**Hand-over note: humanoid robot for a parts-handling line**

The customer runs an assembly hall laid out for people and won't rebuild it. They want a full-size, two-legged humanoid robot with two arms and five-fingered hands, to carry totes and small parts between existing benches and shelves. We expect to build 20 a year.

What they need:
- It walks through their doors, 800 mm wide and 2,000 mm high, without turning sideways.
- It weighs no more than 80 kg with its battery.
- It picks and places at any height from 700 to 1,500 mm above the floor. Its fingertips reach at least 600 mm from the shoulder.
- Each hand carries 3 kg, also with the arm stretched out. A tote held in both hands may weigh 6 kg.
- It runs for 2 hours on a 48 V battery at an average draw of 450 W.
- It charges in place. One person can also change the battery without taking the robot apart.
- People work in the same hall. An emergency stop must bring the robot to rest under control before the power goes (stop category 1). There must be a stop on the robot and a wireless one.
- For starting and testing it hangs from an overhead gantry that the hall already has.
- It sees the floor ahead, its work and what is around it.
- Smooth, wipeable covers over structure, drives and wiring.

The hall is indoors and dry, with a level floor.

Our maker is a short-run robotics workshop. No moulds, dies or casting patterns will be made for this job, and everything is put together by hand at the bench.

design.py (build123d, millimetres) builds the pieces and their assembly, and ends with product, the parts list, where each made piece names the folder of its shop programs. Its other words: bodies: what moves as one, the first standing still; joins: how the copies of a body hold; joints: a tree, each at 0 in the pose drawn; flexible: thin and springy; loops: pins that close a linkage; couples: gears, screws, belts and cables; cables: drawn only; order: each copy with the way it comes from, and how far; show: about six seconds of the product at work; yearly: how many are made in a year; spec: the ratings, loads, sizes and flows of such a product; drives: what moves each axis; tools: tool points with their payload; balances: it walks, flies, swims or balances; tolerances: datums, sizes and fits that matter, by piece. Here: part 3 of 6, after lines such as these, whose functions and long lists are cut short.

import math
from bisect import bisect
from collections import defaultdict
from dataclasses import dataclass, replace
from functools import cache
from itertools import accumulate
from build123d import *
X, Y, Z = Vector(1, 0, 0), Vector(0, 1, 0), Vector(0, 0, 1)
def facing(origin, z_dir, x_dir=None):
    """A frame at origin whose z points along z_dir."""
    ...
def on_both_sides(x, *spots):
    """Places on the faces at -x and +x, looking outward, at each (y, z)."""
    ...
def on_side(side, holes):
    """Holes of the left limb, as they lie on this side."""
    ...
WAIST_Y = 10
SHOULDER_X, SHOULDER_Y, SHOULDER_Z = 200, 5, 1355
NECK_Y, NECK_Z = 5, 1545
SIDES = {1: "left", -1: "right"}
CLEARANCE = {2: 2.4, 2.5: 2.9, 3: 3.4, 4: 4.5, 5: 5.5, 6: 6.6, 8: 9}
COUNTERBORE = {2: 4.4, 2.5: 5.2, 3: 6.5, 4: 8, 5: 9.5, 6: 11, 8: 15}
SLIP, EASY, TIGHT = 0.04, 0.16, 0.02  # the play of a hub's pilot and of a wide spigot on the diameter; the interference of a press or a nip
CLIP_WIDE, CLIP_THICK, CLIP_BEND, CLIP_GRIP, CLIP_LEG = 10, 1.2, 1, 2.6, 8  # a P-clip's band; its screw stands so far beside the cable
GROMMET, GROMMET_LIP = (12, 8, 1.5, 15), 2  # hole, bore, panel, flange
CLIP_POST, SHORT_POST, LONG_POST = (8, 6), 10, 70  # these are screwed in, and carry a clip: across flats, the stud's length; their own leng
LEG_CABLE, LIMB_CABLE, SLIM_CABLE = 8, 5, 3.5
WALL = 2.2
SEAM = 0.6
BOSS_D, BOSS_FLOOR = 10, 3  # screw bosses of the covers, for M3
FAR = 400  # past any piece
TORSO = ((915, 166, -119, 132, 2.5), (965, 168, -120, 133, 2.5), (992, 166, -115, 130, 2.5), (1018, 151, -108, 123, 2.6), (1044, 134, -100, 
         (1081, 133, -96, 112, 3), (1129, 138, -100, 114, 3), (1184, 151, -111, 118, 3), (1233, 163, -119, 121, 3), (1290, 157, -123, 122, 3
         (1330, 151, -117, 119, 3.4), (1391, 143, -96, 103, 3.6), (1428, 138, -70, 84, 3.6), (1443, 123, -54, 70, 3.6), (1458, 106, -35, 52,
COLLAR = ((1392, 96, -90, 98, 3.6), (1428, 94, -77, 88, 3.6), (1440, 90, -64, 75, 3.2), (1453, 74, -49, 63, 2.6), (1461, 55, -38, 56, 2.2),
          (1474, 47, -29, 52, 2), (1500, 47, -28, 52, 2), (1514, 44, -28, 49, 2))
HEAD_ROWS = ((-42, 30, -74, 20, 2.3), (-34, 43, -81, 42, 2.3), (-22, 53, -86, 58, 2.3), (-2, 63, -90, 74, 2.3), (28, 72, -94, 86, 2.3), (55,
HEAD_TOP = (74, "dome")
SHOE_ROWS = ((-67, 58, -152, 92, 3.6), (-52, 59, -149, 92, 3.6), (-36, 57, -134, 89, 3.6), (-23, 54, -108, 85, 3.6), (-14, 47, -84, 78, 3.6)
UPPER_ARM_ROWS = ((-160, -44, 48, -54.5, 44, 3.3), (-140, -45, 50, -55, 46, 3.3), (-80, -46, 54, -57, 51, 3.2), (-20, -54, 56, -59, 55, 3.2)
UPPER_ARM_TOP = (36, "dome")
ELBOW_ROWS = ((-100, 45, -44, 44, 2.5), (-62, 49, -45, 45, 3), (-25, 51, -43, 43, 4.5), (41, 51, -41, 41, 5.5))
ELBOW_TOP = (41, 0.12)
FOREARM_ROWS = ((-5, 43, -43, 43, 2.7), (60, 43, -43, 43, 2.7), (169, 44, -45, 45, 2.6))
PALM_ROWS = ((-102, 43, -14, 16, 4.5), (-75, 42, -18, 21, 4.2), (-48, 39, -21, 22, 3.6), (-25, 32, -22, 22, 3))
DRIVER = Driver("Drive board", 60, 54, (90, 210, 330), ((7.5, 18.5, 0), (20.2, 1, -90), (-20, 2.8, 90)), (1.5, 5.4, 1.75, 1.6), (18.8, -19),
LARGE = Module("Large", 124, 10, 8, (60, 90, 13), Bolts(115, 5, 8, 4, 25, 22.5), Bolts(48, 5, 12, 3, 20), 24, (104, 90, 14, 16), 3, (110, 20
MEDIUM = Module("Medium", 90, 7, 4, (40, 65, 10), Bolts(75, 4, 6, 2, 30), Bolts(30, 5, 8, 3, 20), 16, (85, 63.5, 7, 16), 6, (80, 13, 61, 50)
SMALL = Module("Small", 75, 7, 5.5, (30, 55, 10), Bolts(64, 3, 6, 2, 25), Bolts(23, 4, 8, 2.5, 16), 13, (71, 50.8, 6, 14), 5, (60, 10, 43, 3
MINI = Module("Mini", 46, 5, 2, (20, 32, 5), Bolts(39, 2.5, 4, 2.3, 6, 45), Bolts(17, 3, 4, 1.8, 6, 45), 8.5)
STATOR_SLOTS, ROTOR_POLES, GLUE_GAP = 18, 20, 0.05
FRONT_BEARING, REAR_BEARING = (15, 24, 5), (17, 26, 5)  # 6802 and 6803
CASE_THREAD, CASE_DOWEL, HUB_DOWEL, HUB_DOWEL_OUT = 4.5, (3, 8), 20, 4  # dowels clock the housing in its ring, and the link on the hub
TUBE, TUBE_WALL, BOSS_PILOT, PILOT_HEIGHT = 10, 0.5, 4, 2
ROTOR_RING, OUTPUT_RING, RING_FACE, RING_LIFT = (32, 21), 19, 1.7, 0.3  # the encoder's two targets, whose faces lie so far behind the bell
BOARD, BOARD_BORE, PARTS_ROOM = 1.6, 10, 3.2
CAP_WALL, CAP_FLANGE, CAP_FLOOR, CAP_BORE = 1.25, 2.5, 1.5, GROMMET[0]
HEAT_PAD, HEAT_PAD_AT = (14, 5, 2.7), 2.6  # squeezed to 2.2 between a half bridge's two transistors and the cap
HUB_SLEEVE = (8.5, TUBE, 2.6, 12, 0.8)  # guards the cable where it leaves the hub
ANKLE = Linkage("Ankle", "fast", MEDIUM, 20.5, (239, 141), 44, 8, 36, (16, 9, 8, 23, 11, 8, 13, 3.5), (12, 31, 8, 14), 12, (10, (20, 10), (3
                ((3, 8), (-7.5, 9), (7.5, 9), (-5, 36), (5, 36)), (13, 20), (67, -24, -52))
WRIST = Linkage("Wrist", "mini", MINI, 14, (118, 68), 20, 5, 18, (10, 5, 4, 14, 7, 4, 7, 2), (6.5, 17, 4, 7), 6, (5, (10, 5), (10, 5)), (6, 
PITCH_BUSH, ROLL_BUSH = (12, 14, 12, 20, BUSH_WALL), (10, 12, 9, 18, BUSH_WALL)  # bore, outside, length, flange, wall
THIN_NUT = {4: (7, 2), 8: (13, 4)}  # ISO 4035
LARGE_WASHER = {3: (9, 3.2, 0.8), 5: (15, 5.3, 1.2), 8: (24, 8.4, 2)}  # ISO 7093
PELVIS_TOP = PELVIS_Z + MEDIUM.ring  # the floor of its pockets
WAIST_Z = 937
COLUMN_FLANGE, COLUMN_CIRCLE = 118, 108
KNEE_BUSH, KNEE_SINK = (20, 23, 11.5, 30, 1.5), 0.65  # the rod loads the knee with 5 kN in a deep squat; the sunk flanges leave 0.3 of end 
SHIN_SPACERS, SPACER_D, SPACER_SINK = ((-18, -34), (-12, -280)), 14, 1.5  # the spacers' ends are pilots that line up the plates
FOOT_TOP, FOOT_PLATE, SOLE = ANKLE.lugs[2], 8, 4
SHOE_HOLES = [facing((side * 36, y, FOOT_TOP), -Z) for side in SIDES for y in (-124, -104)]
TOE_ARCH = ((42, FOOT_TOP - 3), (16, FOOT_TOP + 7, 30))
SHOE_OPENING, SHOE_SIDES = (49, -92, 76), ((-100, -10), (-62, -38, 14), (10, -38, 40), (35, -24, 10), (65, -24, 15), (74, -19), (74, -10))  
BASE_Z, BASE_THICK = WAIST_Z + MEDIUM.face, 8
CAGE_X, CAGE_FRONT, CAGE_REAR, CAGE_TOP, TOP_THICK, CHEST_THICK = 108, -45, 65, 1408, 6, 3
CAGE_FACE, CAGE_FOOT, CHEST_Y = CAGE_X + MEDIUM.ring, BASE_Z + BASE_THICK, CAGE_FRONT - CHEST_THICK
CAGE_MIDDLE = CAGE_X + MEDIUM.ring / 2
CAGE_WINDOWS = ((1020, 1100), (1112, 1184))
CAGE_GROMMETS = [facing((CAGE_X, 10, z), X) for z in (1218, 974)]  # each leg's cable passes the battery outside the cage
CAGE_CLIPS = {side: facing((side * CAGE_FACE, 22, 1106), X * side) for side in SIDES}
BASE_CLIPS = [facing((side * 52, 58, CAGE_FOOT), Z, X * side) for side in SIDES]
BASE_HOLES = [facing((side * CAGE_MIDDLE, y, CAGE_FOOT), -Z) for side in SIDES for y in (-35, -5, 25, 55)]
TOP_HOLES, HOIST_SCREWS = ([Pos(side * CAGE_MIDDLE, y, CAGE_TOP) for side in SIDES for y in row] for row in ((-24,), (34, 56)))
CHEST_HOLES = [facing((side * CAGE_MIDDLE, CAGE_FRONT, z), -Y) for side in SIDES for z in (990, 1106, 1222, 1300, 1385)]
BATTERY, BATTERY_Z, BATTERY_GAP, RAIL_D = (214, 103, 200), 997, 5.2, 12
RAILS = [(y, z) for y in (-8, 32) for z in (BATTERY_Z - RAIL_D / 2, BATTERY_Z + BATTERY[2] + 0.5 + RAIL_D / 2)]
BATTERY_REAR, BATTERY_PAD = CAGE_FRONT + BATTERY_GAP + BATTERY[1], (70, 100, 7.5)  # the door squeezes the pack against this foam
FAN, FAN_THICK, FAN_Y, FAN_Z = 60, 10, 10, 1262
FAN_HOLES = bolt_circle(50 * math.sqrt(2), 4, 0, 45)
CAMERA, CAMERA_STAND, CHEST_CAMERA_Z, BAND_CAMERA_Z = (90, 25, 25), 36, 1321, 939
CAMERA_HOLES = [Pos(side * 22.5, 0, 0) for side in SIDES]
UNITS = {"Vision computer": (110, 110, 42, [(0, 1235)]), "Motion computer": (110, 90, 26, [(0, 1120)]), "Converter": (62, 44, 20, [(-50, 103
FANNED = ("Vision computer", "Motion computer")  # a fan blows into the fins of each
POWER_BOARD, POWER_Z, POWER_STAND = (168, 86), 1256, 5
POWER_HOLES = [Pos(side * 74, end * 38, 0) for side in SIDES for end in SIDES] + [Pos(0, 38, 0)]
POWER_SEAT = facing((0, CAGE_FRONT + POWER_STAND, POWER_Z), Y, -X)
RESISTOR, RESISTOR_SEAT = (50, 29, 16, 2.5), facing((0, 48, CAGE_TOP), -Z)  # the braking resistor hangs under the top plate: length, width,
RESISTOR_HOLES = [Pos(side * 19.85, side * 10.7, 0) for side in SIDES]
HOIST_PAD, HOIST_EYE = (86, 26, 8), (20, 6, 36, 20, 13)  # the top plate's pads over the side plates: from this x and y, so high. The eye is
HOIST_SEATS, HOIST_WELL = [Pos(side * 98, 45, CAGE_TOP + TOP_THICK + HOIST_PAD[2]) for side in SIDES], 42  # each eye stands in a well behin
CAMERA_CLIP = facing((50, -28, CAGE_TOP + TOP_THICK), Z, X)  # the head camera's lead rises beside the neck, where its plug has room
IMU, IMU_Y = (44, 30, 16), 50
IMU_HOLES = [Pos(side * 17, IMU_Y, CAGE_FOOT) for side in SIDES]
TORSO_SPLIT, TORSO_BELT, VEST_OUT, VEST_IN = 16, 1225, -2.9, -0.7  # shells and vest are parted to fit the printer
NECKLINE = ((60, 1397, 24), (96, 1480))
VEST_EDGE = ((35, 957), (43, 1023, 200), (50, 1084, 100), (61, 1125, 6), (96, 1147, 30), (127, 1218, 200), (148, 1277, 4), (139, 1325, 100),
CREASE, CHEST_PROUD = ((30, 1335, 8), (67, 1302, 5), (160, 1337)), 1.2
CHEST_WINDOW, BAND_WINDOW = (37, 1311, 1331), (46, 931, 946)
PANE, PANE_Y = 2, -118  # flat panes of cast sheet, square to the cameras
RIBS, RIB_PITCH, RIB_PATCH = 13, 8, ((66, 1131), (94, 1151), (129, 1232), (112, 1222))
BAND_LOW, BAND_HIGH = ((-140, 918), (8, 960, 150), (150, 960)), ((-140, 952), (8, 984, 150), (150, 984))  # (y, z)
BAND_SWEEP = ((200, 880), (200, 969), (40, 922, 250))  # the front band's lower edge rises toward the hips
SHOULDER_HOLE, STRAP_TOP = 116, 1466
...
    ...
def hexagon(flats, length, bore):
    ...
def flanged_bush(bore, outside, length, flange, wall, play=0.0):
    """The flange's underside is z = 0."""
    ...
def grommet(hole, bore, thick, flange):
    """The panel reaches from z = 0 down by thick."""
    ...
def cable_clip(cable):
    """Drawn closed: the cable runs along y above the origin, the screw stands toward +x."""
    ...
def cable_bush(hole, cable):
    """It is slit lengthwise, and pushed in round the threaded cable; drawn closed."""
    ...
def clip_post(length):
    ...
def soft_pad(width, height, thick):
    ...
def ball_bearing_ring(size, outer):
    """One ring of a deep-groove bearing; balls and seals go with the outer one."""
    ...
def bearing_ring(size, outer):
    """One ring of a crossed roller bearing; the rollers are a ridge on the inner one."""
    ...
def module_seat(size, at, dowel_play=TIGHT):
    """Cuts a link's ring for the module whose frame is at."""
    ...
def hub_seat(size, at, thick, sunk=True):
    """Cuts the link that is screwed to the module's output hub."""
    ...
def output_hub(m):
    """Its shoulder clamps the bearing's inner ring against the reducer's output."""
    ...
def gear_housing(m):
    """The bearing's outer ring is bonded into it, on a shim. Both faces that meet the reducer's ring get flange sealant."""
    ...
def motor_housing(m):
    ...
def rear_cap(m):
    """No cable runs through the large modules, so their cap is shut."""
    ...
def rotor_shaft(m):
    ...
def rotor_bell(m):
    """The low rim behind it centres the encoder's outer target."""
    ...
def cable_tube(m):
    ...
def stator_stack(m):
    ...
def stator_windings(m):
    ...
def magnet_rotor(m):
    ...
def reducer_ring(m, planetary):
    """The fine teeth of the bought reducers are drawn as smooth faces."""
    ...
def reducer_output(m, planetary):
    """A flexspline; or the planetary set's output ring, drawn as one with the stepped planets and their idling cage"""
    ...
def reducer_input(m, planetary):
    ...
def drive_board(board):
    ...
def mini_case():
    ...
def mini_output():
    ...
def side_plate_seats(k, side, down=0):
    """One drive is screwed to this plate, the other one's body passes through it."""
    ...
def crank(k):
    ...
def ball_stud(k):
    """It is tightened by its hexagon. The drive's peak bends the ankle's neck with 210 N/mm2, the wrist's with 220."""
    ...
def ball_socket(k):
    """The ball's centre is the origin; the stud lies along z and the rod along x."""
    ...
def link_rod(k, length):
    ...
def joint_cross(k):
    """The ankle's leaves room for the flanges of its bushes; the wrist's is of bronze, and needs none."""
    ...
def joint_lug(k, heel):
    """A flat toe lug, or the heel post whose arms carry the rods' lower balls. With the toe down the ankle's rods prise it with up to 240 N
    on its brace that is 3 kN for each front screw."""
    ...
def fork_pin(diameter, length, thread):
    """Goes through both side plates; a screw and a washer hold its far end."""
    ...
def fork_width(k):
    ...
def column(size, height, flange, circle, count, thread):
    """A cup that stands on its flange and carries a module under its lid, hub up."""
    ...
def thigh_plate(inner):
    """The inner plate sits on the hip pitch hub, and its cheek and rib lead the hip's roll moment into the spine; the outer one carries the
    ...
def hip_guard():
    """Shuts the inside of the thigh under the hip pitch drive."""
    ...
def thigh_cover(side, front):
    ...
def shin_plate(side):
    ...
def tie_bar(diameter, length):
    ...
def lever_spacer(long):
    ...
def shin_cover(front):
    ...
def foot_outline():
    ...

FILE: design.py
def make_foot_plate():
    with BuildPart() as plate:
        pad(foot_outline(), "z", FOOT_TOP - FOOT_PLATE, FOOT_TOP)
        pocket(panel(-26, 26, -135, -38, 10), "z", FOOT_TOP - 4.5, FOOT_TOP)
        screw_holes(ANKLE.lug_holes, 5, FOOT_PLATE, 2.8)
        dowel_seats(ANKLE.lug_dowels, ANKLE.dowels[0][0], FOOT_PLATE)
        screw_holes(SHOE_HOLES, 3, FOOT_PLATE, 3)
    return plate.part


def make_sole():
    with BuildPart() as rubber:
        pad(foot_outline(), "z", 0, SOLE)
        drill(ANKLE.lug_holes + SHOE_HOLES, COUNTERBORE[5], -FAR, FAR)  # the screws stay in reach
    return rubber.part


def make_shoe():
    half, front, rear = SHOE_OPENING
    with BuildPart() as cap:
        hollow(mirror_rows(*SHOE_ROWS), "flat", -20, bosses=[at * Rot(180, 0, 0) for at in SHOE_HOLES])
        pocket(panel(-half, half, front, rear, 26), "z")
        pocket(outline(*SHOE_SIDES), "x")
        pocket(outline(*both_sides(*TOE_ARCH)), "y", -FAR, SHOE_ROWS[0][2] + 16)
        pilot_holes(SHOE_HOLES)
    return cap.part


# ================================================================ Torso cage

def waist_seat():
    return Pos(0, WAIST_Y, WAIST_Z)


def shoulder_seat(side):
    return facing((side * CAGE_X, SHOULDER_Y, SHOULDER_Z), X * side)


def fan_seat(side):
    return facing((side * CAGE_X, FAN_Y, FAN_Z), X * -side)


def make_torso_base_plate():
    with BuildPart() as plate:
        pad(panel(-CAGE_FACE - 1.5, CAGE_FACE + 1.5, CAGE_FRONT, CAGE_REAR + 3, 3), "z", BASE_Z, CAGE_FOOT)
        hub_seat(MEDIUM, waist_seat(), BASE_THICK)
        screw_holes(BASE_HOLES, 4, BASE_THICK, 3.5)
        tapped_holes(IMU_HOLES, 3, BASE_THICK, through=True)
        tapped_holes(BASE_CLIPS, 4, BASE_THICK, through=True)
    return plate.part


def torso_side_plate():
    own = lambda holes: [at for at in holes if at.position.X > 0]
    with BuildPart() as plate:
        pad(panel(CAGE_FRONT, CAGE_REAR, CAGE_FOOT, CAGE_TOP, 1), "x", CAGE_X, CAGE_FACE)
        for low, high in CAGE_WINDOWS:
            pocket(panel(CAGE_FRONT + 16, CAGE_REAR - 16, low, high, 12), "x")
        drill(CAGE_GROMMETS, GROMMET[0], 0, MEDIUM.ring)
        drill(CAGE_GROMMETS, GROMMET[3] + 7, GROMMET[2], MEDIUM.ring)
        tapped_holes([CAGE_CLIPS[1]], 4, MEDIUM.ring, through=True)
        module_seat(MEDIUM, shoulder_seat(1))
        drill([fan_seat(1)], FAN - 4, -MEDIUM.ring, 0)
        tapped_holes([fan_seat(1) * at for at in FAN_HOLES] + [at for holes in SHELL_HOLES.values() for at in own(holes)], 3, MEDIUM.ring, through=True)
        screw_holes(own(on_both_sides(CAGE_X, *RAILS)), 5, MEDIUM.ring, 1.8)
        tapped_holes(own(BASE_HOLES + TOP_HOLES + HOIST_SCREWS), 4, 10)
        tapped_holes(own(CHEST_HOLES + BACK_HOLES["door"] + BACK_HOLES["panel"]), 3, 6.5)
    return plate.part


def make_torso_top_plate():
    half, rear, top, (inner, front, high) = CAGE_FACE + 3, CAGE_REAR - 2, CAGE_TOP + TOP_THICK, HOIST_PAD
    with BuildPart() as plate:
        pad(panel(-half, half, CAGE_FRONT + 6, rear, 4), "z", CAGE_TOP, top)
        for side in SIDES:
            pad(panel(side * inner, side * half, front, rear, 4), "z", top, top + high)
        pocket(disc(0, NECK_Y, 40), "z", CAGE_TOP, top)
        screw_holes(TOP_HOLES, 4, TOP_THICK, 1.8)
        screw_holes(HOIST_SCREWS, 4, TOP_THICK + high, 7.5)
        tapped_holes(NECK_HOLES + COLLAR_HOLES + [RESISTOR_SEAT * at for at in RESISTOR_HOLES], 3, TOP_THICK, through=True)
        tapped_holes([CAMERA_CLIP], 4, TOP_THICK, through=True)
        tapped_holes(HOIST_SEATS, 8, TOP_THICK + high, through=True)
    return plate.part


def make_lifting_eye():
    collar, high, outside, inside, shank = HOIST_EYE
    with BuildPart() as eye:
        turned((0, -shank), (8, -shank), (8, 0), (collar, 0), (collar, high, 3), (0, high))
        with Locations((0, 0, outside / 2 + 0.5)):
            Torus((outside + inside) / 4, (outside - inside) / 4, rotation=(0, 90, 0))
    return eye.part


def make_braking_resistor():
    length, width, height, foot = RESISTOR
    with BuildPart() as resistor:
        pad(panel(-length / 2, length / 2, -width / 2, width / 2, 1), "z", 0, foot)
        pad(outline(*both_sides((7.5, 0), (7.5, height, 3))), "x", -length / 2, length / 2)
        screw_holes(RESISTOR_HOLES, 3, foot)
    return resistor.part


def unit_holes(piece):
    width, height = UNITS[piece][:2]
    return [Pos(side * (width / 2 - 5), end * (height / 2 - 5), 0) * Rot(180, 0, 0) for side in SIDES for end in SIDES if piece != "Converter" or side == end]


def fan_holes(piece):
    return [Pos(0, 0, UNITS[piece][2]) * at for at in FAN_HOLES]


def on_chest(x, z, stand=0):
    return facing((x, CHEST_Y - stand, z), -Y)


def make_chest_plate():
    """Its holes are all for M3 screws."""
    holes = CHEST_HOLES + VEST_HOLES["lower"] + VEST_HOLES["upper"] + [POWER_SEAT * at for at in POWER_HOLES]
    holes += [on_chest(x, z) * at for piece, unit in UNITS.items() for x, z in unit[3] for at in unit_holes(piece)]
    holes += [on_chest(0, z) * at for z in (CHEST_CAMERA_Z, BAND_CAMERA_Z) for at in CAMERA_HOLES]
    with BuildPart() as plate:
        pad(blended(2, outline(*both_sides((32, BAND_CAMERA_Z - 8, 5), (32, CAGE_FOOT + 8, 6), (CAGE_FACE - 1, CAGE_FOOT + 22, 4), (CAGE_FACE - 1, 1396, 4))),
                    *(disc(at.position.X, at.position.Z, 10) for at in CHEST_HOLES)), "y", CHEST_Y, CAGE_FRONT)
        for side in SIDES:
            for window in (panel(side * 64, side * 100, 1066, 1158, 8), panel(side * 80, side * 102, 1190, 1262, 8), panel(side * 44, side * 100, 1310, 1376, 10)):
                pocket(window, "y")
        drill(holes, CLEARANCE[3], -20, 20)
    return plate.part


def finned_unit(piece):
    """A bought box on z = 0 with cooling fins on its lid."""
    width, height, depth, _ = UNITS[piece]
    with BuildPart() as unit:
        pad(panel(-width / 2, width / 2, -height / 2, height / 2, 2), "z", 0, depth)
        with Locations((0, 0, 0.7 * depth)), GridLocations(8, 0, width // 8 - 1, 1):
            Box(4, height, depth, align=UP, mode=CUT)
        tapped_holes(unit_holes(piece), 3, 7, through=True)
        if piece in FANNED:
            add([rod(7, 0.7 * depth, depth, at) for at in FAN_HOLES])
            tapped_holes(fan_holes(piece), 3, 7, through=True)
    return unit.part


def make_depth_camera():
    width, height, depth = CAMERA
    with BuildPart() as camera:
        pad(panel(-width / 2, width / 2, -height / 2, height / 2, 12), "z", 0, depth)
        drill([Pos(x, 0, depth) for x in (-26, -10, 10, 26)], 9, -1, 0)
        tapped_holes([at * Rot(180, 0, 0) for at in CAMERA_HOLES], 3, 7, through=True)
    return camera.part


def make_battery():
    width, _, height = BATTERY
    with BuildPart() as pack:
        pad(panel(-width / 2, width / 2, CAGE_FRONT + BATTERY_GAP, BATTERY_REAR, 5), "z", BATTERY_Z, BATTERY_Z + height)
        pocket(panel(-45, 45, BATTERY_Z + 130, BATTERY_Z + 155, 10), "y", BATTERY_REAR - 18, FAR)  # the grip
    return pack.part


def make_cooling_fan():
    with BuildPart() as fan:  # frame and impeller are drawn as one
        pad(panel(-FAN / 2, FAN / 2, -FAN / 2, FAN / 2, 4), "z", 0, FAN_THICK)
        drill([Location()], FAN - 4, 0, FAN_THICK)
        add(rod(26, 1, FAN_THICK))
        with Locations((0, 0, FAN_THICK / 2)), PolarLocations(20.5, 7):
            Box(17, 10, 1, rotation=(35, 0, 0))
        screw_holes(FAN_HOLES, 3, FAN_THICK)
    return fan.part


def make_inertial_unit():
    with BuildPart() as unit:
        pad(panel(-IMU[0] / 2, IMU[0] / 2, IMU_Y - IMU[1] / 2, IMU_Y + IMU[1] / 2, 3), "z", CAGE_FOOT, CAGE_FOOT + IMU[2])
        screw_holes(IMU_HOLES, 3, IMU[2], 3)
    return unit.part


def make_power_board():
    with BuildPart() as board:
        pad(panel(-POWER_BOARD[0] / 2, POWER_BOARD[0] / 2, -POWER_BOARD[1] / 2, POWER_BOARD[1] / 2, 3), "z", 0, BOARD)
        drill(POWER_HOLES, 3.2, 0, BOARD)
    return board.part


def panel_button(*head):
    """The panel's face is z = 0, and the panel 3 thick."""
    with BuildPart() as button:  # body and head are drawn as one, released
        turned((0, -BUTTON_BODY), (14, -BUTTON_BODY), (14, -10), (16, -10), (16, 0), *head)
    return button.part


# ================================================================ Torso covers

def torso_wall(keep, outer=0.0, inner=WALL, bosses=()):
    hollow(mirror_rows(*TORSO), "flat", WAIST_Y, outer, inner, bosses, keep)


def neckline(grow=0.0):
    (x, z, radius), (top_x, top_z) = NECKLINE
    return outline(*both_sides((x + grow, z - grow, radius + grow), (top_x + grow, top_z), (top_x + grow, top_z + 80)))


def above(line, gap=SEAM / 2):
    return prism(outline(*((y, z + gap, *rest) for y, z, *rest in line), (line[-1][0], 5 * FAR), (line[0][0], 5 * FAR)), "x")


def window(size, grow=0.0):
    half, low, high = size
    return panel(-half - grow, half + grow, low - grow, high + grow, (high - low) / 2 + grow - 0.5)


def half_of(front):
    return in_front_of(TORSO_SPLIT) if front else behind(TORSO_SPLIT)


def trim_flanks(corners):
    for side in SIDES:
        pocket(outline(*corners), "x", *sorted((side * FLANK_X, side * FAR)))


def level(low, high):
    return prism(panel(-FAR, FAR, -FAR, FAR), "z", low, high)

def waist_band(front):
    holes = SHELL_HOLES["band front" if front else "band rear"]
    with BuildPart() as band:
        torso_wall((half_of(front) & above(BAND_LOW, 0)).cut(above(BAND_HIGH, -SEAM / 2)), VEST_IN, WALL, holes)
        if front:
            add(pane_frame(BAND_WINDOW, VEST_IN))
            pocket(window(BAND_WINDOW), "y")
            pocket(outline(*both_sides(*BAND_SWEEP)), "y")
        cover_holes(holes)
    return band.part


def pane(size):
    with BuildPart() as glass:
        pad(window(size, -GLUE_GAP), "y", PANE_Y, PANE_Y + PANE)
    return glass.part


def pane_frame(size, outer):
    """The rim behind a window, in which its pane is bonded."""
    return skin(mirror_rows(*TORSO), outer + WALL / 2, "flat", WAIST_Y) & prism(window(size, 1.6), "y", -FAR, PANE_Y + PANE + 1)


def lower_shell(front):
    holes = SHELL_HOLES["lower front" if front else "lower rear"]
    with BuildPart() as shell:
        torso_wall(half_of(front) & above(BAND_HIGH) & level(0, TORSO_BELT - SEAM / 2), bosses=holes)
        if front:
            pocket(outline(*both_sides((18, 980, 10), (42, 1140, 10), (92, 1158, 10), (112, 1212, 5))), "y")  # under the vest
        else:
            pocket(panel(-DOOR_OPENING[0], DOOR_OPENING[0], *DOOR_OPENING[1:], 4), "y", 60, FAR)
            pocket(outline(*OPENING_TRIM), "x")
        cover_holes(holes)
    return shell.part


def upper_shell(front):
    holes, rows = SHELL_HOLES["upper front" if front else "upper rear"], mirror_rows(*TORSO)
    strap_walls = prism(neckline(WALL), "y") & level(CAGE_TOP + TOP_THICK + 1, 5 * FAR)
    wells = [rod(HOIST_WELL + 2 * WALL, SEAM, FAR, at) for at in HOIST_SEATS if not front]
    with BuildPart() as shell:
        add(skin(rows, 0.0, "flat", WAIST_Y) & (half_of(front) & level(TORSO_BELT + SEAM / 2, STRAP_TOP)))
        add(skin(rows, WALL, "flat", WAIST_Y).cut(strap_walls, *wells, *(rod(BOSS_D, 0, FAR, at) for at in holes)), mode=CUT)
        pocket(neckline(), "y")
        pocket(disc(SHOULDER_Y, SHOULDER_Z, SHOULDER_HOLE), "x")
        pocket(panel(-112, 112, 1240, 1389, 6) if front else panel(-120, 120, 1262, 1388, 4), "y", *((-FAR, 0) if front else (CAGE_REAR, FAR)))
        if not front:
            drill(HOIST_SEATS, HOIST_WELL, SEAM + WALL, FAR)
            drill(HOIST_SEATS, HOIST_EYE[0] + 3, 0, FAR)
            pocket(disc(HOIST_SEATS[0].position.Y, *WELL_TRIM[:2]), "x", -WELL_TRIM[2], WELL_TRIM[2])
            y0, y1, low, high = DUCT
            walls = prism(panel(y0 - DUCT_WALL, y1 + DUCT_WALL, low - DUCT_WALL, high + DUCT_WALL, 5) - panel(*DUCT, 3), "x", CAGE_FACE + 0.5, FAR)
            for duct in (walls, walls.mirror(Plane.YZ)):
                add(skin(rows, WALL / 2, "flat", WAIST_Y) & (duct & behind(TORSO_SPLIT + 1)))
                add(skin(rows, WALL + SEAM, "flat", WAIST_Y) & (duct & in_front_of(TORSO_SPLIT + 1 + SEAM)))
            for k in range(GRILLE[2]):
                z = low + 1 + k * (high - low - 2 - GRILLE[3]) / (GRILLE[2] - 1)
                pocket(panel(*GRILLE[:2], z, z + GRILLE[3], 3), "x")
        cover_holes(holes)
    return shell.part


def under_crease(gap):
    return prism(outline((-160, 900), (160, 900), *((x, z + gap, *rest) for x, z, *rest in both_sides(*CREASE[::-1]))), "y")


def vest(upper):
    """The chest stands a little proud of the belly along the W-shaped crease, where the two parts meet."""
    holes, edge = VEST_HOLES["upper" if upper else "lower"], prism(outline(*both_sides(*VEST_EDGE)), "y", -FAR, TORSO_SPLIT - SEAM / 2)
    keep = edge.cut(under_crease(SEAM / 4), prism(neckline(), "y")) if upper else edge & under_crease(-SEAM / 4) & above(BAND_HIGH, 3)
    with BuildPart() as plate:
        torso_wall(keep, VEST_OUT - CHEST_PROUD * upper, VEST_IN, [at * Rot(180, 0, 0) for at in holes])
        add([rod(BOSS_D, -30, 0, at) for at in holes])
        if upper:
            for band in (neckline(NECKLINE_BAND), outline(*STRAP_FACET), outline(*((-x, *rest) for x, *rest in STRAP_FACET))):
                emboss(prism(band, "y", -FAR, TORSO_SPLIT), mirror_rows(*TORSO), "flat", WAIST_Y, VEST_OUT - CHEST_PROUD)
        else:
            add(pane_frame(CHEST_WINDOW, VEST_OUT))
            pocket(window(CHEST_WINDOW), "y")
            stripes = [outline((40, z), (160, z + 75), (160, z + 78.5), (40, z + 3.5)) & outline(*RIB_PATCH) for z in range(1104, 1104 + RIBS * RIB_PITCH, RIB_PITCH)]
            grooves = [prism(face, "y", -FAR, 0) for stripe in stripes if stripe for face in stripe.faces() if face.area > 15]
            floor = skin(mirror_rows(*TORSO), VEST_OUT + 1, "flat", WAIST_Y)
            add(Compound(grooves + [groove.mirror(Plane.YZ) for groove in grooves]).cut(floor), mode=CUT)
        trim_flanks(VEST_TRIMS["upper" if upper else "lower"])
        pilot_holes(holes)
    return plate.part


def make_back_panel():
    edge = outline(*both_sides((70, 1240, 20), (132, 1256, 12), (135, 1330, 100), *VEST_EDGE[-2:]))
    (wide, deep, beside), rows, small = PANEL_RIB, mirror_rows(*TORSO), [ON_SEAT, CHARGE_SEAT, SERVICE_SEAT]
    lines = [((CAGE_MIDDLE, at.position.Z), (30, STOP_SEAT.position.Z + end * beside)) for at, end in zip(BACK_HOLES["panel"], (-1, 1))]
    ribs = [outline(*both_sides(*((x, z - wide / 2) for x, z in line[::-1]), *((x, z + wide / 2) for x, z in line))) for line in lines]
    with BuildPart() as plate:
        torso_wall(prism(edge, "y", TORSO_SPLIT + SEAM / 2, FAR).cut(prism(neckline(), "y")), VEST_OUT, VEST_IN, BACK_HOLES["panel"])
        for rib in ribs:
            add((skin(rows, (VEST_OUT + VEST_IN) / 2, "flat", WAIST_Y) & prism(rib, "y", CAGE_REAR, FAR)).cut(skin(rows, VEST_OUT, "flat", WAIST_Y).moved(Pos(0, -deep, 0))))
        add([rod(BOSS_D, 0, 12, at) for at in BACK_HOLES["panel"]] + [rod(46, -3, 6.5, STOP_SEAT)] + [rod(28, -3, 4.5, at) for at in small])
        drill(HOIST_SEATS, HOIST_WELL, 0, FAR)
        drill([STOP_SEAT], 40, 0, FAR)
        drill(small, 22, 0, FAR)
        drill([STOP_SEAT, *small], 16.2, -FAR / 10, 0)
        cover_holes(BACK_HOLES["panel"])
    return plate.part


def make_battery_door():
    half, low, high = DOOR_OPENING
    presses = [facing((math.copysign(96, at.position.X), BATTERY_REAR, at.position.Z), Y) for at in BACK_HOLES["door"]]
    with BuildPart() as door:
        torso_wall(prism(panel(-half - DOOR_LAP, half + DOOR_LAP, low - DOOR_LAP, high + DOOR_LAP, 10), "y", 40, FAR), VEST_OUT, VEST_IN, BACK_HOLES["door"] + presses)
        add([rod(BOSS_D, 0, 12, at) for at in BACK_HOLES["door"] + presses])
        trim_flanks(DOOR_TRIM)
        cover_holes(BACK_HOLES["door"])
    return door.part


def lens_seats():
    return [facing((x, y, LENS_Z), -Y) for x, y in LENSES]


def make_collar():
    with BuildPart() as sleeve:
        hollow(mirror_rows(*COLLAR), None, NECK_Y, bosses=COLLAR_HOLES, keep=prism(neckline(-SEAM), "y") & level(0, COLLAR_TOP))
        emboss(level(*COLLAR_SEAM) & in_front_of(NECK_Y), mirror_rows(*COLLAR), None, NECK_Y)  # above the cameras' bar
        emboss(level(*NECK_SEAM), mirror_rows(*COLLAR), None, NECK_Y)
        add([rod(LENS[0] + 4, -LENS[1] - 1.5, 0, at) for at in lens_seats()])
        drill(lens_seats(), LENS[0] + GLUE_GAP, -LENS[1], 10)
        drill(lens_seats(), 6, -2 * LENS[1], 0)
        cover_holes(COLLAR_HOLES)
    return sleeve.part


def make_collar_camera():
    with BuildPart() as lens:
        turned((0, -LENS[1]), (LENS[0], -LENS[1]), (LENS[0], -1), (9, -1), (5, 0), (0, 0))
    return lens.part


# ================================================================ Neck and head

def make_neck_bracket():
    foot, x = NECK_TOP + MINI.face - NECK_Z, NOD_SEAT.position.X
    with BuildPart() as bracket:
        pad(belt((0, 0, MINI.od / 2 + 1), (-14, foot), (14, foot)), "x", x, x + MINI.ring)
        pad(belt((x, -14), (x, 14), (0, 0, 14)), "z", foot, foot + NECK_FOOT)
        module_seat(MINI, NOD_SEAT)
        hub_seat(MINI, NECK_SEAT, NECK_FOOT)
    return bracket.part


def make_head_plate():
    with BuildPart() as plate:
        pad(belt((0, 0, 15), (32, 40, 8), (32, 72, 8), (EYE_Y + HOLDER + 2, EYE_Z + 23, 2), (EYE_Y + HOLDER + 2, EYE_Z - 23, 2)), "x", HEAD_PLATE_X, HEAD_PLATE_X + HEAD_PLATE)
        pocket(outline((0, 24, 5), (22, 46, 5), (22, 68, 5), (-24, 68, 5), (-24, 38, 5)), "x")
        pocket(panel(-FAR, EYE_Y + 11, EYE_Z - 7, EYE_Z + 7, 4), "x")  # clears the camera's screw
        hub_seat(MINI, NOD_SEAT, HEAD_PLATE)
        tapped_holes(HEAD_HOLES, 3, HEAD_PLATE, through=True)
        tapped_holes([HEAD_CLIP], 4, HEAD_PLATE, through=True)
        tapped_holes(HOLDER_HOLES, 3, 6.5)
    return plate.part


def make_camera_holder():
    with BuildPart() as holder:
        pad(outline((-30, EYE_Z - 8, 4), (18, EYE_Z - 8, 3), (18, EYE_Z - 24, 4), (32, EYE_Z - 24, 4), (32, EYE_Z + 24, 4), (18, EYE_Z + 24, 4), (18, EYE_Z + 8, 3), (-30, EYE_Z + 8, 4)),
            "y", EYE_Y, EYE_Y + HOLDER)
        drill(HOLDER_HOLES + [facing((0, EYE_Y, EYE_Z), Y) * at for at in CAMERA_HOLES], CLEARANCE[3], -HOLDER, HOLDER)
    return holder.part


def make_head_shell():
    with BuildPart() as shell:
        with Locations(*((side * (EAR[0] - EAR[3]), *EAR[1:3]) for side in SIDES)):
            Sphere(EAR[3], rotation=(0, 0, 90))
        hollow(mirror_rows(*HEAD_ROWS), HEAD_TOP, bosses=HEAD_HOLES)
        pocket(outline(*VISOR_EDGE), "x")
        pocket(panel(-NECK_OPENING[0], *NECK_OPENING), "z", -FAR, 8)
        pocket(outline(*JAW_TRIM), "x")
        cover_holes(HEAD_HOLES)
    return shell.part


def make_visor():
    with BuildPart() as glass:
        hollow(mirror_rows(*HEAD_ROWS), HEAD_TOP, keep=prism(outline(*VISOR_EDGE), "x"))
    return glass.part


# ================================================================ Arms

def make_shoulder_bracket():
    root_x, (end, half, rear) = PITCH_HUB_SEAT.position.X + MEDIUM.face, SHOULDER_NECK
    with BuildPart() as bracket:
        pad(belt((0, 0, MEDIUM.od / 2), (root_x, half), (root_x, -half)), "y", ROLL_FRONT - MEDIUM.ring, ROLL_FRONT)
        pad(belt((ROLL_FRONT, half), (ROLL_FRONT, -half), (rear - half, 0, half)), "x", root_x, end)
        drill([PITCH_HUB_SEAT], SHOULDER_CAVITY, MEDIUM.face + YOKE, end - PITCH_HUB_SEAT.position.X)
        drill([SHOULDER_EXIT], CAP_BORE, -FAR, FAR)
        tapped_holes(SHOULDER_LID_HOLES, 3, 6.5)
        module_seat(MEDIUM, SHOULDER_SEAT)
        hub_seat(MEDIUM, PITCH_HUB_SEAT, YOKE)
    return bracket.part


def make_shoulder_lid():
    inner, outer, half, thick = SHOULDER_LID
    with BuildPart() as lid:
        pad(panel(inner, outer, -half, half, 3), "y", ROLL_FRONT - MEDIUM.ring - thick, ROLL_FRONT - MEDIUM.ring)
        screw_holes(SHOULDER_LID_HOLES, 3, thick)
    return lid.part


def make_upper_arm_plate():
    front = ARM_PLATE_Y - YOKE
    with BuildPart() as plate:
        pad(belt((0, 0, 28), (-22, TWIST_Z, 7), (22, TWIST_Z, 7)), "y", front, ARM_PLATE_Y)
        pad(belt((0, 0, 22), (0, TWIST_Z + 16, 14)), "y", front - ARM_RIB, front)
        hub_seat(MEDIUM, SHOULDER_SEAT, YOKE + ARM_RIB)
        screw_holes(ARM_RING_HOLES, 5, YOKE, 2.8)
        dowel_holes(ARM_RING_DOWELS, CASE_DOWEL[0], YOKE)
        for holes, thick in ((ARM_FACE_HOLES, YOKE + ARM_RIB), (ARM_BACK_HOLES[1], YOKE)):
            tapped_holes([at for side in SIDES for at in on_side(side, holes)], 3, thick, through=True)
        tapped_holes([at for side in SIDES for at in on_side(side, [ARM_POST])], 4, YOKE, through=True)
    return plate.part


def make_upper_arm_ring():
    low, plan = TWIST_Z - SMALL.ring, outline(*both_sides((29, ARM_PLATE_Y, 2), (ARM_RING_HALF, -24, 4), (ARM_RING_HALF, ARM_RING_HALF, 38)))
    with BuildPart() as plate:
        pad(plan, "z", low, TWIST_Z)
        pad(plan & panel(-FAR, FAR, -FAR, -20), "z", TWIST_Z, low + ARM_BLOCK)
        drill([TWIST_SEAT], SMALL.od + 2, -ARM_BLOCK, 0)
        pocket(panel(-ARM_BLOCK_GAP, ARM_BLOCK_GAP, -FAR, 0), "z", TWIST_Z, FAR)
        module_seat(SMALL, TWIST_SEAT)
        tapped_holes(ARM_RING_HOLES[::2], 5, 5.5)
        tapped_holes(ARM_RING_HOLES[1::2], 5, 12, through=True)
        dowel_seats(ARM_RING_DOWELS, CASE_DOWEL[0], CASE_DOWEL[1] / 2)
        tapped_holes(ARM_SIDE_HOLES[1] + ARM_SIDE_HOLES[-1], 3, 6)
    return plate.part


def upper_arm_cover(part):
    """The white cover lies outside, the halves of the black shell inside; the slot lets the shoulder's neck swing."""
    holes, white = ARM_COVER_HOLES[part], part == "cover"
    edge = prism(outline(*((x + SEAM / 2 * (1 if white else -1), z - SEAM / 2 * (1 if white else -1) * math.copysign(1, z + 45), *rest) for x, z, *rest in SHOULDER_COVER_EDGE)), "y")
    keep = edge if white else in_front_of(ARM_SPLIT) if part == "front" else behind(ARM_SPLIT)
    with BuildPart() as cover:
        hollow(UPPER_ARM_ROWS, UPPER_ARM_TOP, bosses=holes, keep=keep)
        if part == "rear":
            add([rod(BOSS_D, 0, ARM_SPLIT + SEAM - ARM_PLATE_Y, at) for at in holes])
        if not white:
            plate_room = prism(outline(*both_sides((21, ARM_PLATE_Y - YOKE - ARM_RIB - SEAM), (29, ARM_PLATE_Y - YOKE - SEAM), (29, 0))), "z", -FAR, -48)
            add((skin(UPPER_ARM_ROWS, WALL / 2, UPPER_ARM_TOP) & (keep & level(ARM_RIM[1], FAR))).cut(skin(UPPER_ARM_ROWS, ARM_RIM[0], UPPER_ARM_TOP), plate_room))
            add(edge, mode=CUT)
            pocket(outline((-80, -66), (-38, -74, 10), (-26, -40, 20), (-31, 22, 20), (-8, 56, 20), (-8, 80), (-80, 80)), "y")
        pocket(outline((-80, -70), (0, -70), (30, -3), (80, -1), (80, 80), (-80, 80)), "y", *SHOULDER_SLOT)
        pocket(outline(*ELBOW_RELIEF), "x")
        cover_holes(holes)
    return cover.part


def make_elbow_bracket():
    top, (end, half) = TWIST_HUB_SEAT.position.Z - SMALL.face, ELBOW_NECK
    with BuildPart() as bracket:
        pad(blended(8, disc(0, 0, SMALL.od), panel(-half, half, 0, top)), "x", ELBOW_X, ELBOW_X + SMALL.ring)
        pad(belt((ELBOW_X, -half), (ELBOW_X, half), (ELBOW_EXIT.position.X + half, 0, half)), "z", end, top)
        drill([TWIST_HUB_SEAT], ELBOW_CAVITY, SMALL.face + ELBOW_FLOOR, TWIST_HUB_SEAT.position.Z - end)
        drill([ELBOW_EXIT], CAP_BORE, -half, FAR)
        module_seat(SMALL, ELBOW_SEAT)
        hub_seat(SMALL, TWIST_HUB_SEAT, ELBOW_FLOOR, sunk=False)
    return bracket.part


def make_forearm_plate():
    with BuildPart() as plate:
        ears = belt(*((at.position.Y, 0, BOSS_D / 2) for at in ELBOW_COVER_HOLES["outer"][:2]))
        pad(blended(6, belt((0, 0, 22), (-14, TURN_Z + 1, 7), (14, TURN_Z + 1, 7)), ears), "x", FOREARM_PLATE_X, FOREARM_PLATE_X + FOREARM_PLATE)
        hub_seat(SMALL, ELBOW_SEAT, FOREARM_PLATE)
        screw_holes(FOREARM_RING_HOLES, 5, FOREARM_PLATE, 2)
        dowel_holes(FOREARM_DOWELS, FOREARM_DOWEL[0], FOREARM_PLATE)
        tapped_holes(ELBOW_COVER_HOLES["outer"], 3, FOREARM_PLATE, through=True)
    return plate.part


def make_forearm_ring():
    with BuildPart() as plate:
        pad(outline(*both_sides((14, -37, 8), (FOREARM_PLATE_X, -19, 3), (FOREARM_PLATE_X, 19, 3), (14, 37, 8))), "z", TURN_Z - MINI.ring, TURN_Z + 7)
        pocket(blended(4, disc(0, 0, MINI.od + 2), panel(-16, 16, -FAR, FAR)), "z", TURN_Z, TURN_Z + 7)
        module_seat(MINI, TURN_SEAT)
        tapped_holes(FOREARM_RING_HOLES, 5, 6.6)
        dowel_seats(FOREARM_DOWELS, FOREARM_DOWEL[0], FOREARM_DOWEL[1] / 2)
        tapped_holes(ELBOW_COVER_HOLES["inner"], 3, 6)
        screw_holes(LINER_HOLES, 3, MINI.ring, 2.5)
    return plate.part


def make_elbow_liner():
    """The black hood over the forearm's twist drive; its slanted top clears the bent elbow."""
    plan, foot = lambda less: panel(LINER_TAB[0] + less, FOREARM_PLATE_X - 0.5 - less, -39 + less, 39 - less, 28 - less), TURN_Z + 7.3
    roof = lambda less: prism(outline(*both_sides((45, -120), (45, -63 - less), (13, -41 - less, 8))), "x")
    with BuildPart() as hood:
        add(prism(plan(0), "z", foot, 0) & roof(0))
        add((prism(plan(WALL), "z", foot, 0) & roof(WALL)).cut(*(rod(9, -FAR, 0, at) for at in LINER_HOLES)), mode=CUT)
        add([rod(9, -10, 0, at) for at in LINER_HOLES])
        face, thick, half, top = LINER_TAB
        pocket(panel(face + thick, 4, -half - 2, half + 2, 3), "z", -58, 0)  # for the cables
        pad(panel(-half - 2, half + 2, -70, top, 3), "x", face, face + thick)
        pocket(panel(-half, 1, -66, top - CLIP_WIDE - 1, 3), "x", -FAR, face + thick)
        screw_holes([LINER_CLIP * TURNED_OVER], 4, thick)
        pilot_holes(LINER_HOLES)
    return hood.part


def elbow_cover(outer):
    rows, holes, side = mirror_rows(*ELBOW_ROWS), ELBOW_COVER_HOLES["outer" if outer else "inner"], 1 if outer else -1
    (half, low), axis = ELBOW_SLOT, facing((0, 0, 0), X * side)
    with BuildPart() as cover:
        hollow(rows, ELBOW_TOP, bosses=holes, keep=prism(panel(side * SEAM / 2, side * FAR, -FAR, FAR), "z"))
        pocket(outline(*both_sides((29, low, 10), (half, low + 16, 14), (half, 80))), "y")
        add([rod(BOSS_D, 0, half - abs(at.position.X), at) for at in holes if at.position.Z > low])
        emboss(rod(ELBOW_DISC, 40, FAR, axis).cut(rod(ELBOW_DISC - 2.4, 40, FAR, axis)), rows, ELBOW_TOP)  # seam of the round cap
        cover_holes(holes)
    return cover.part


def make_forearm_block():
    with BuildPart() as block:
        pad(panel(-WRIST.gap, WRIST.gap, -22, 22, 2), "z", FOREARM_TOP - FOREARM_BLOCK, FOREARM_TOP)
        hub_seat(MINI, facing((0, 0, FOREARM_TOP + MINI.face), -Z), FOREARM_BLOCK)
        tapped_holes(BLOCK_HOLES, 4, 8)
    return block.part


def wrist_plate(side):
    own, rim = lambda holes: [at for at in holes if at.position.X * side > 0], MINI.od / 2 + 5
    with BuildPart() as plate:
        pad(blended(10, belt((0, 22, 7), (0, WRIST.heights[1], rim), (rim - 4, FOREARM_TOP - 4.5, 4), (4 - rim, FOREARM_TOP - 4.5, 4), (0, WRIST.heights[1], rim)),
                    belt((0, 0, 7), (0, WRIST.heights[1], 7))), "x", *sorted((side * WRIST.gap, side * WRIST_FACE)))
        pocket(disc(*WRIST_NOTCH), "x")
        side_plate_seats(WRIST, side)
        screw_holes(own(BLOCK_HOLES), 4, MINI.ring)
        tapped_holes(own(FOREARM_COVER_HOLES), 3, MINI.ring, through=True)
        if side == 1:
            tapped_holes([WRIST_CLIP], 4, MINI.ring, through=True)
    return plate.part


def forearm_shell():
    holes = FOREARM_COVER_HOLES[:3]
    with BuildPart() as shell:
        hollow(mirror_rows(*FOREARM_ROWS), bosses=holes, keep=prism(panel(SEAM / 2, FAR, -FAR, FAR), "z"))
        pocket(outline(*both_sides(*WRIST_RELIEF)), "x")
        drill(FOREARM_VENTS, VENT, 0, FAR)
        emboss(prism(panel(*FOREARM_GROOVE, 0.5), "x", 0, FAR), mirror_rows(*FOREARM_ROWS))
        cover_holes(holes)
    return shell.part


def make_hand_flange():
    with BuildPart() as flange:
        pad(panel(-22, 22, -19, 23, 12), "z", FLANGE_TOP - HAND_FLANGE, FLANGE_TOP)
        pocket(panel(-6.5, 6.5, -2, 12, 5), "z")
        screw_holes(WRIST.lug_holes, 2.5, HAND_FLANGE, 2.3)
        dowel_seats(WRIST.lug_dowels, WRIST.dowels[0][0], HAND_FLANGE)
        screw_holes(PALM_HOLES, 3, HAND_FLANGE, 3)
    return flange.part


# ================================================================ Hands

ACROSS = facing((0, 0, 0), X)


def knuckle_frames(side):
    return {name: Pos(side * x, 0, z) * Rot(0, -side * splay, 0) for name, (x, z, splay) in FINGERS.items()}


def thumb_swing_frame(side):
    """Its tongue points outward, and swings toward the palm's side."""
    return facing((side * THUMB_ROOT[0], 0, THUMB_ROOT[1]), X * -side, Z * side)


def thumb_knuckle(side):
    """In the frame of the swing's tongue: the thumb drops toward the fingers, and bends the same way."""
    out, down = THUMB_KNUCKLE
    return Pos(side * down, 0, -out) * Rot(0, side * THUMB_DROP, 0) * Rot(0, 0, -side * 90)


def make_finger_drive_case():
    with BuildPart() as case:
        pad(belt((0, 0, KNUCKLE), (KNUCKLE, DRIVE_LENGTH), (-KNUCKLE, DRIVE_LENGTH)), "x", -FINGER_HALF, FINGER_HALF)
        pocket(panel(-FAR, FAR, -FAR, KNUCKLE), "x", -TONGUE - 0.05, TONGUE + 0.05)
        drill([ACROSS], 5.05, -FAR, FAR)
        drill([ACROSS * Pos(LINK_ARM, -LINK_ARM, 0)], FINGER_PIN, TONGUE, FAR)
        drill([facing((0, 0, DRIVE_PEG), Y)], 3, -FAR, FAR)
    return case.part


def make_finger_drive_output():
    with BuildPart() as tongue:
        pad(panel(-TONGUE, TONGUE, TONGUE_END, 0), "x", -TONGUE, TONGUE)
        add([rod(12, -TONGUE, TONGUE, ACROSS), rod(5, -FINGER_HALF, FINGER_HALF, ACROSS)])
        drill([ACROSS * Pos(0, TONGUE_PIN, 0)], FINGER_PIN, -FAR, FAR)
    return tongue.part


def tongue_socket():
    half = TONGUE + SOCKET_PLAY
    pocket(panel(-half, half, -half, half), "z", TONGUE_END, 0)
    drill([ACROSS * Pos(0, TONGUE_PIN, 0)], FINGER_PIN, -FAR, FAR)


def first_phalanx(digit):
    length, _, depth = PHALANGES[digit]
    with BuildPart() as bone:
        pad(panel(-FINGER_HALF, FINGER_HALF, -depth, depth, 5), "z", KNUCKLE + 1.2 - length, -KNUCKLE - 1.2)
        pad(belt((0, -length, 6), (4, KNUCKLE + 2 - length), (-4, KNUCKLE + 2 - length)), "x", -TONGUE, TONGUE)
        tongue_socket()
        drill([ACROSS * Pos(0, -length, 0)], FINGER_PIN + 0.2, -FAR, FAR)
    return bone.part


def fingertip(digit):
    _, length, depth = PHALANGES[digit]
    with BuildPart() as tip:
        loft([Plane.XY.offset(-length * along).location * panel(-half, half, -deep * depth, deep * depth, corner) for along, half, deep, corner in TIP_SECTIONS])
        pad(belt((0, 0, KNUCKLE), (-2, -0.2 * length), (2, -0.2 * length)), "x", -FINGER_HALF, FINGER_HALF)
        pad(disc(-LINK_ARM, -LINK_ARM, TIP_BOSS), "x", TONGUE + FORK_GAP, FINGER_HALF)
        pocket(panel(-FAR, FAR, 0.4 - KNUCKLE, FAR), "x", -TONGUE - FORK_GAP, TONGUE + FORK_GAP)
        drill([ACROSS], FINGER_PIN, -FAR, FAR)
        drill([ACROSS * Pos(-LINK_ARM, -LINK_ARM, 0)], TIP_BUSH[0] + GLUE_GAP, TONGUE, FAR)
    return tip.part


def link_length(digit):
    return math.hypot(PHALANGES[digit][0], 2 * LINK_ARM)


def finger_link(digit):
    with BuildPart() as link:
        pad(belt((0, 0, 2.4), (link_length(digit), 0, 2.4)), "z", 0, LINK_THICK)
        drill([Location(), Pos(link_length(digit), 0, 0)], FINGER_PIN + 0.1, 0, LINK_THICK)
    return link.part


def drive_room(at):
    return prism(panel(-FINGER_HALF - SOCKET_PLAY, FINGER_HALF + SOCKET_PLAY, -KNUCKLE, BACK_PLATE_Y), "z", -2 * KNUCKLE, DRIVE_LENGTH + 0.2).moved(at)


def hand_body(side):
    """Palm and back plate as one, with the rooms for the drives and for the swinging thumb."""
    frames = [*knuckle_frames(side).values(), thumb_swing_frame(side)]
    return skin(mirror_rows(*PALM_ROWS)).cut(*(drive_room(at) for at in frames), rod(50, -16, 13, Pos(side * (THUMB_ROOT[0] + 12), -14, THUMB_ROOT[1]))), frames


def back_plate_room(gap=0.0):
    return prism(panel(BACK_PLATE_Y, FAR, -FAR, BACK_PLATE_TOP - gap), "x")

def palm(side):
    solid, frames = hand_body(side)
    with BuildPart() as body:
        add(solid.cut(back_plate_room(), level(-FAR, KNUCKLE_BAR)))
        add([rod(2.8, -KNUCKLE - 1, -1, at * facing((0, 0, DRIVE_PEG), Y)) for at in frames])  # pegs that hold the drives
        pocket(panel(-HAND_BOARD[0] / 2 - 0.1, HAND_BOARD[0] / 2 + 0.1, HAND_BOARD_Z - HAND_BOARD[1] / 2 - 0.1, HAND_BOARD_Z + HAND_BOARD[1] / 2 + 0.1), "y", BACK_PLATE_Y - HAND_BOARD[2], FAR)
        for x0, x1, low, high in LEAD_CHANNELS:
            pocket(panel(side * x0, side * x1, low, high), "y", 2, FAR)
        drill([Pos(-side * 3, HAND_CABLE_Y, 0)], 6, BACK_PLATE_TOP - 1, 0)
        pilot_holes(PALM_HOLES + BACK_PLATE_HOLES)
    return body.part


def knuckle_bar(side):
    with BuildPart() as bar:
        add((hand_body(side)[0] & level(-FAR, KNUCKLE_BAR)).cut(back_plate_room()))
    return bar.part


def back_plate(side):
    with BuildPart() as plate:
        add(hand_body(side)[0] & back_plate_room(SEAM / 2))
        drill([Pos(-side * 3, HAND_CABLE_Y, 0)], 6, HAND_BOARD_Z, 0)
        cover_holes(BACK_PLATE_HOLES)
    return plate.part


def thumb_base(side):
    at = thumb_knuckle(side)
    with BuildPart() as base:
        pad(panel(-11, 11, -10.5, 10.5, 6), "z", -24, -KNUCKLE - 2.5)
        add(prism(panel(-11.5, 11.5, -13, 13, 7), "z", KNUCKLE + 3, DRIVE_LENGTH + 3).moved(at))
        add(drive_room(at), mode=CUT)
        tongue_socket()
        drill([at * facing((0, 0, DRIVE_PEG), Y)], 3, -14, 14)
        drill([at * facing((0, 0, THUMB_LEAD), -Y)], 3, 0, 14)
    return base.part


def make_hand_controller():
    with BuildPart() as unit:
        pad(panel(-HAND_BOARD[0] / 2, HAND_BOARD[0] / 2, HAND_BOARD_Z - HAND_BOARD[1] / 2, HAND_BOARD_Z + HAND_BOARD[1] / 2, 1), "y", BACK_PLATE_Y - HAND_BOARD[2], BACK_PLATE_Y)
    return unit.part


# ================================================================ The pieces

def make_large_output_hub():
    return output_hub(LARGE)


def make_large_gear_housing():
    return gear_housing(LARGE)


def make_large_motor_housing():
    return motor_housing(LARGE)


def make_large_rear_cap():
    return rear_cap(LARGE)


def make_large_rotor_shaft():
    return rotor_shaft(LARGE)


def make_large_rotor_bell():
    return rotor_bell(LARGE)


def make_large_cable_tube():
    return cable_tube(LARGE)


def make_medium_output_hub():
    return output_hub(MEDIUM)


def make_medium_gear_housing():
    return gear_housing(MEDIUM)


def make_medium_motor_housing():
    return motor_housing(MEDIUM)


def make_medium_rear_cap():
    return rear_cap(MEDIUM)


def make_medium_rotor_shaft():
    return rotor_shaft(MEDIUM)


def make_medium_rotor_bell():
    return rotor_bell(MEDIUM)


def make_medium_cable_tube():
    return cable_tube(MEDIUM)


def make_small_output_hub():
    return output_hub(SMALL)


def make_small_gear_housing():
    return gear_housing(SMALL)


def make_small_motor_housing():
    return motor_housing(SMALL)


def make_small_rear_cap():
    return rear_cap(SMALL)


def make_small_rotor_shaft():
    return rotor_shaft(SMALL)


def make_small_rotor_bell():
    return rotor_bell(SMALL)


def make_small_cable_tube():
    return cable_tube(SMALL)


def make_large_motor_stator():
    return stator_stack(LARGE)


def make_large_motor_windings():
    return stator_windings(LARGE)


def make_large_motor_rotor():
    return magnet_rotor(LARGE)


def make_large_output_bearing_outer_ring():
    return bearing_ring(LARGE.bearing, outer=True)


def make_large_output_bearing_inner_ring():
    return bearing_ring(LARGE.bearing, outer=False)


def make_medium_motor_stator():
    return stator_stack(MEDIUM)


def make_medium_motor_windings():
    return stator_windings(MEDIUM)


def make_medium_motor_rotor():
    return magnet_rotor(MEDIUM)


def make_medium_output_bearing_outer_ring():
    return bearing_ring(MEDIUM.bearing, outer=True)


def make_medium_output_bearing_inner_ring():
    return bearing_ring(MEDIUM.bearing, outer=False)


def make_small_motor_stator():
    return stator_stack(SMALL)


def make_small_motor_windings():
    return stator_windings(SMALL)


def make_small_motor_rotor():
    return magnet_rotor(SMALL)


def make_small_output_bearing_outer_ring():
    return bearing_ring(SMALL.bearing, outer=True)


def make_small_output_bearing_inner_ring():
    return bearing_ring(SMALL.bearing, outer=False)


def make_large_planetary_ring_gear():
    return reducer_ring(LARGE, planetary=True)


def make_large_planetary_carrier():
    return reducer_output(LARGE, planetary=True)


def make_large_planetary_sun():
    return reducer_input(LARGE, planetary=True)


def make_medium_planetary_ring_gear():
    return reducer_ring(MEDIUM, planetary=True)


def make_medium_planetary_carrier():
    return reducer_output(MEDIUM, planetary=True)


def make_medium_planetary_sun():
    return reducer_input(MEDIUM, planetary=True)


def make_medium_circular_spline():
    return reducer_ring(MEDIUM, planetary=False)


def make_medium_flexspline():
    return reducer_output(MEDIUM, planetary=False)


def make_medium_wave_generator():
    return reducer_input(MEDIUM, planetary=False)


def make_small_circular_spline():
    return reducer_ring(SMALL, planetary=False)


def make_small_flexspline():
    return reducer_output(SMALL, planetary=False)


def make_small_wave_generator():
    return reducer_input(SMALL, planetary=False)


def make_rotor_front_bearing_outer_ring():
    return ball_bearing_ring(FRONT_BEARING, outer=True)


def make_rotor_front_bearing_inner_ring():
    return ball_bearing_ring(FRONT_BEARING, outer=False)


def make_rotor_rear_bearing_outer_ring():
    return ball_bearing_ring(REAR_BEARING, outer=True)


def make_rotor_rear_bearing_inner_ring():
    return ball_bearing_ring(REAR_BEARING, outer=False)


def make_rotor_encoder_ring():
    return ring(*ROTOR_RING, 0, RING_FACE)


def make_output_encoder_ring():
    return ring(OUTPUT_RING, TUBE + GLUE_GAP, 0, RING_FACE - RING_LIFT)


def make_drive_board():
    return drive_board(DRIVER)


def make_mini_actuator_case():
    return mini_case()


def make_mini_actuator_output():
    return mini_output()


def make_thermal_pad():
    return soft_pad(*HEAT_PAD)


def make_cable_grommet():
    return grommet(*GROMMET)


def make_cable_clip_5():
    return cable_clip(LIMB_CABLE)


def make_cable_clip_8():
    return cable_clip(LEG_CABLE)


def make_cable_clip_3_5():
    return cable_clip(SLIM_CABLE)


def make_cable_bush_12x5():
    return cable_bush(CAP_BORE, LIMB_CABLE)


def make_cable_bush_12x3_5():
    return cable_bush(CAP_BORE, SLIM_CABLE)


def make_cable_bush_8_5x3_5():
    return cable_bush(MINI.pilot, SLIM_CABLE)


def make_clip_post_short():
    return clip_post(SHORT_POST)


def make_clip_post_long():
    return clip_post(LONG_POST)


def make_hub_cable_sleeve():
    return flanged_bush(*HUB_SLEEVE)


def make_ankle_crank():
    return crank(ANKLE)


def make_ankle_cross():
    return joint_cross(ANKLE)


def make_ankle_heel_post():
    return joint_lug(ANKLE, heel=True)


def make_ankle_upper_rod():
    return link_rod(ANKLE, ANKLE.heights[0])


def make_ankle_lower_rod():
    return link_rod(ANKLE, ANKLE.heights[1])


def make_ankle_pin():
    return fork_pin(ANKLE.pin, fork_width(ANKLE), 5)


def make_ankle_ball_stud():
    return ball_stud(ANKLE)


def make_ankle_ball_socket():
    return ball_socket(ANKLE)


def make_wrist_crank():
    return crank(WRIST)


def make_wrist_cross():
    return joint_cross(WRIST)


def make_wrist_toe_lug():
    return joint_lug(WRIST, heel=False)


def make_wrist_heel_post():
    return joint_lug(WRIST, heel=True)


def make_wrist_upper_rod():
    return link_rod(WRIST, WRIST.heights[0])


def make_wrist_lower_rod():
    return link_rod(WRIST, WRIST.heights[1])


def make_wrist_pin():
    return fork_pin(WRIST.pin, fork_width(WRIST), 3)


def make_wrist_ball_stud():
    return ball_stud(WRIST)


def make_wrist_ball_socket():
    return ball_socket(WRIST)


def make_ankle_pitch_bush():
    return flanged_bush(*PITCH_BUSH)


def make_ankle_roll_bush():
    return flanged_bush(*ROLL_BUSH, SLIP)


def make_lock_nut_m4():
    return hexagon(*THIN_NUT[4], 4)


def make_lock_nut_m8():
    return hexagon(*THIN_NUT[8], 8)


def make_large_washer_m3():
    return ring(*LARGE_WASHER[3][:2], 0, LARGE_WASHER[3][2])


def make_large_washer_m5():
    return ring(*LARGE_WASHER[5][:2], 0, LARGE_WASHER[5][2])


def make_large_washer_m8():
    return ring(*LARGE_WASHER[8][:2], 0, LARGE_WASHER[8][2])


def make_waist_column():
    return column(MEDIUM, WAIST_Z - PELVIS_TOP, COLUMN_FLANGE, COLUMN_CIRCLE, 6, 5)


def make_thigh_inner_plate_left():
    return thigh_plate(inner=True)


def make_thigh_inner_plate_right():
    return mirrored(thigh_plate(inner=True))


def make_thigh_outer_plate_left():
    return thigh_plate(inner=False)


def make_thigh_outer_plate_right():
    return mirrored(thigh_plate(inner=False))


def make_thigh_cover_front_left():
    return thigh_cover(1, front=True)


def make_thigh_cover_front_right():
    return thigh_cover(-1, front=True)


def make_shin_cover_front():
    return shin_cover(front=True)


def make_thigh_cover_rear_left():
    return thigh_cover(1, front=False)


def make_thigh_cover_rear_right():
    return thigh_cover(-1, front=False)


def make_shin_cover_rear():
    return shin_cover(front=False)


def make_shin_plate_upper_drive():
    return shin_plate(1)


def make_shin_plate_lower_drive():
    return shin_plate(-1)


def make_hip_guard_left():
    return hip_guard()


def make_hip_guard_right():
    return mirrored(hip_guard())


def make_shin_spacer():
    return tie_bar(SPACER_D - SLIP, 2 * (ANKLE.gap + SPACER_SINK))


def make_lever_spacer_short():
    return lever_spacer(long=False)


def make_lever_spacer_long():
    return lever_spacer(long=True)


def make_knee_shaft():
    return fork_pin(KNEE_BUSH[0], fork_width(ANKLE), 8)


def make_knee_bush():
    return flanged_bush(*KNEE_BUSH)
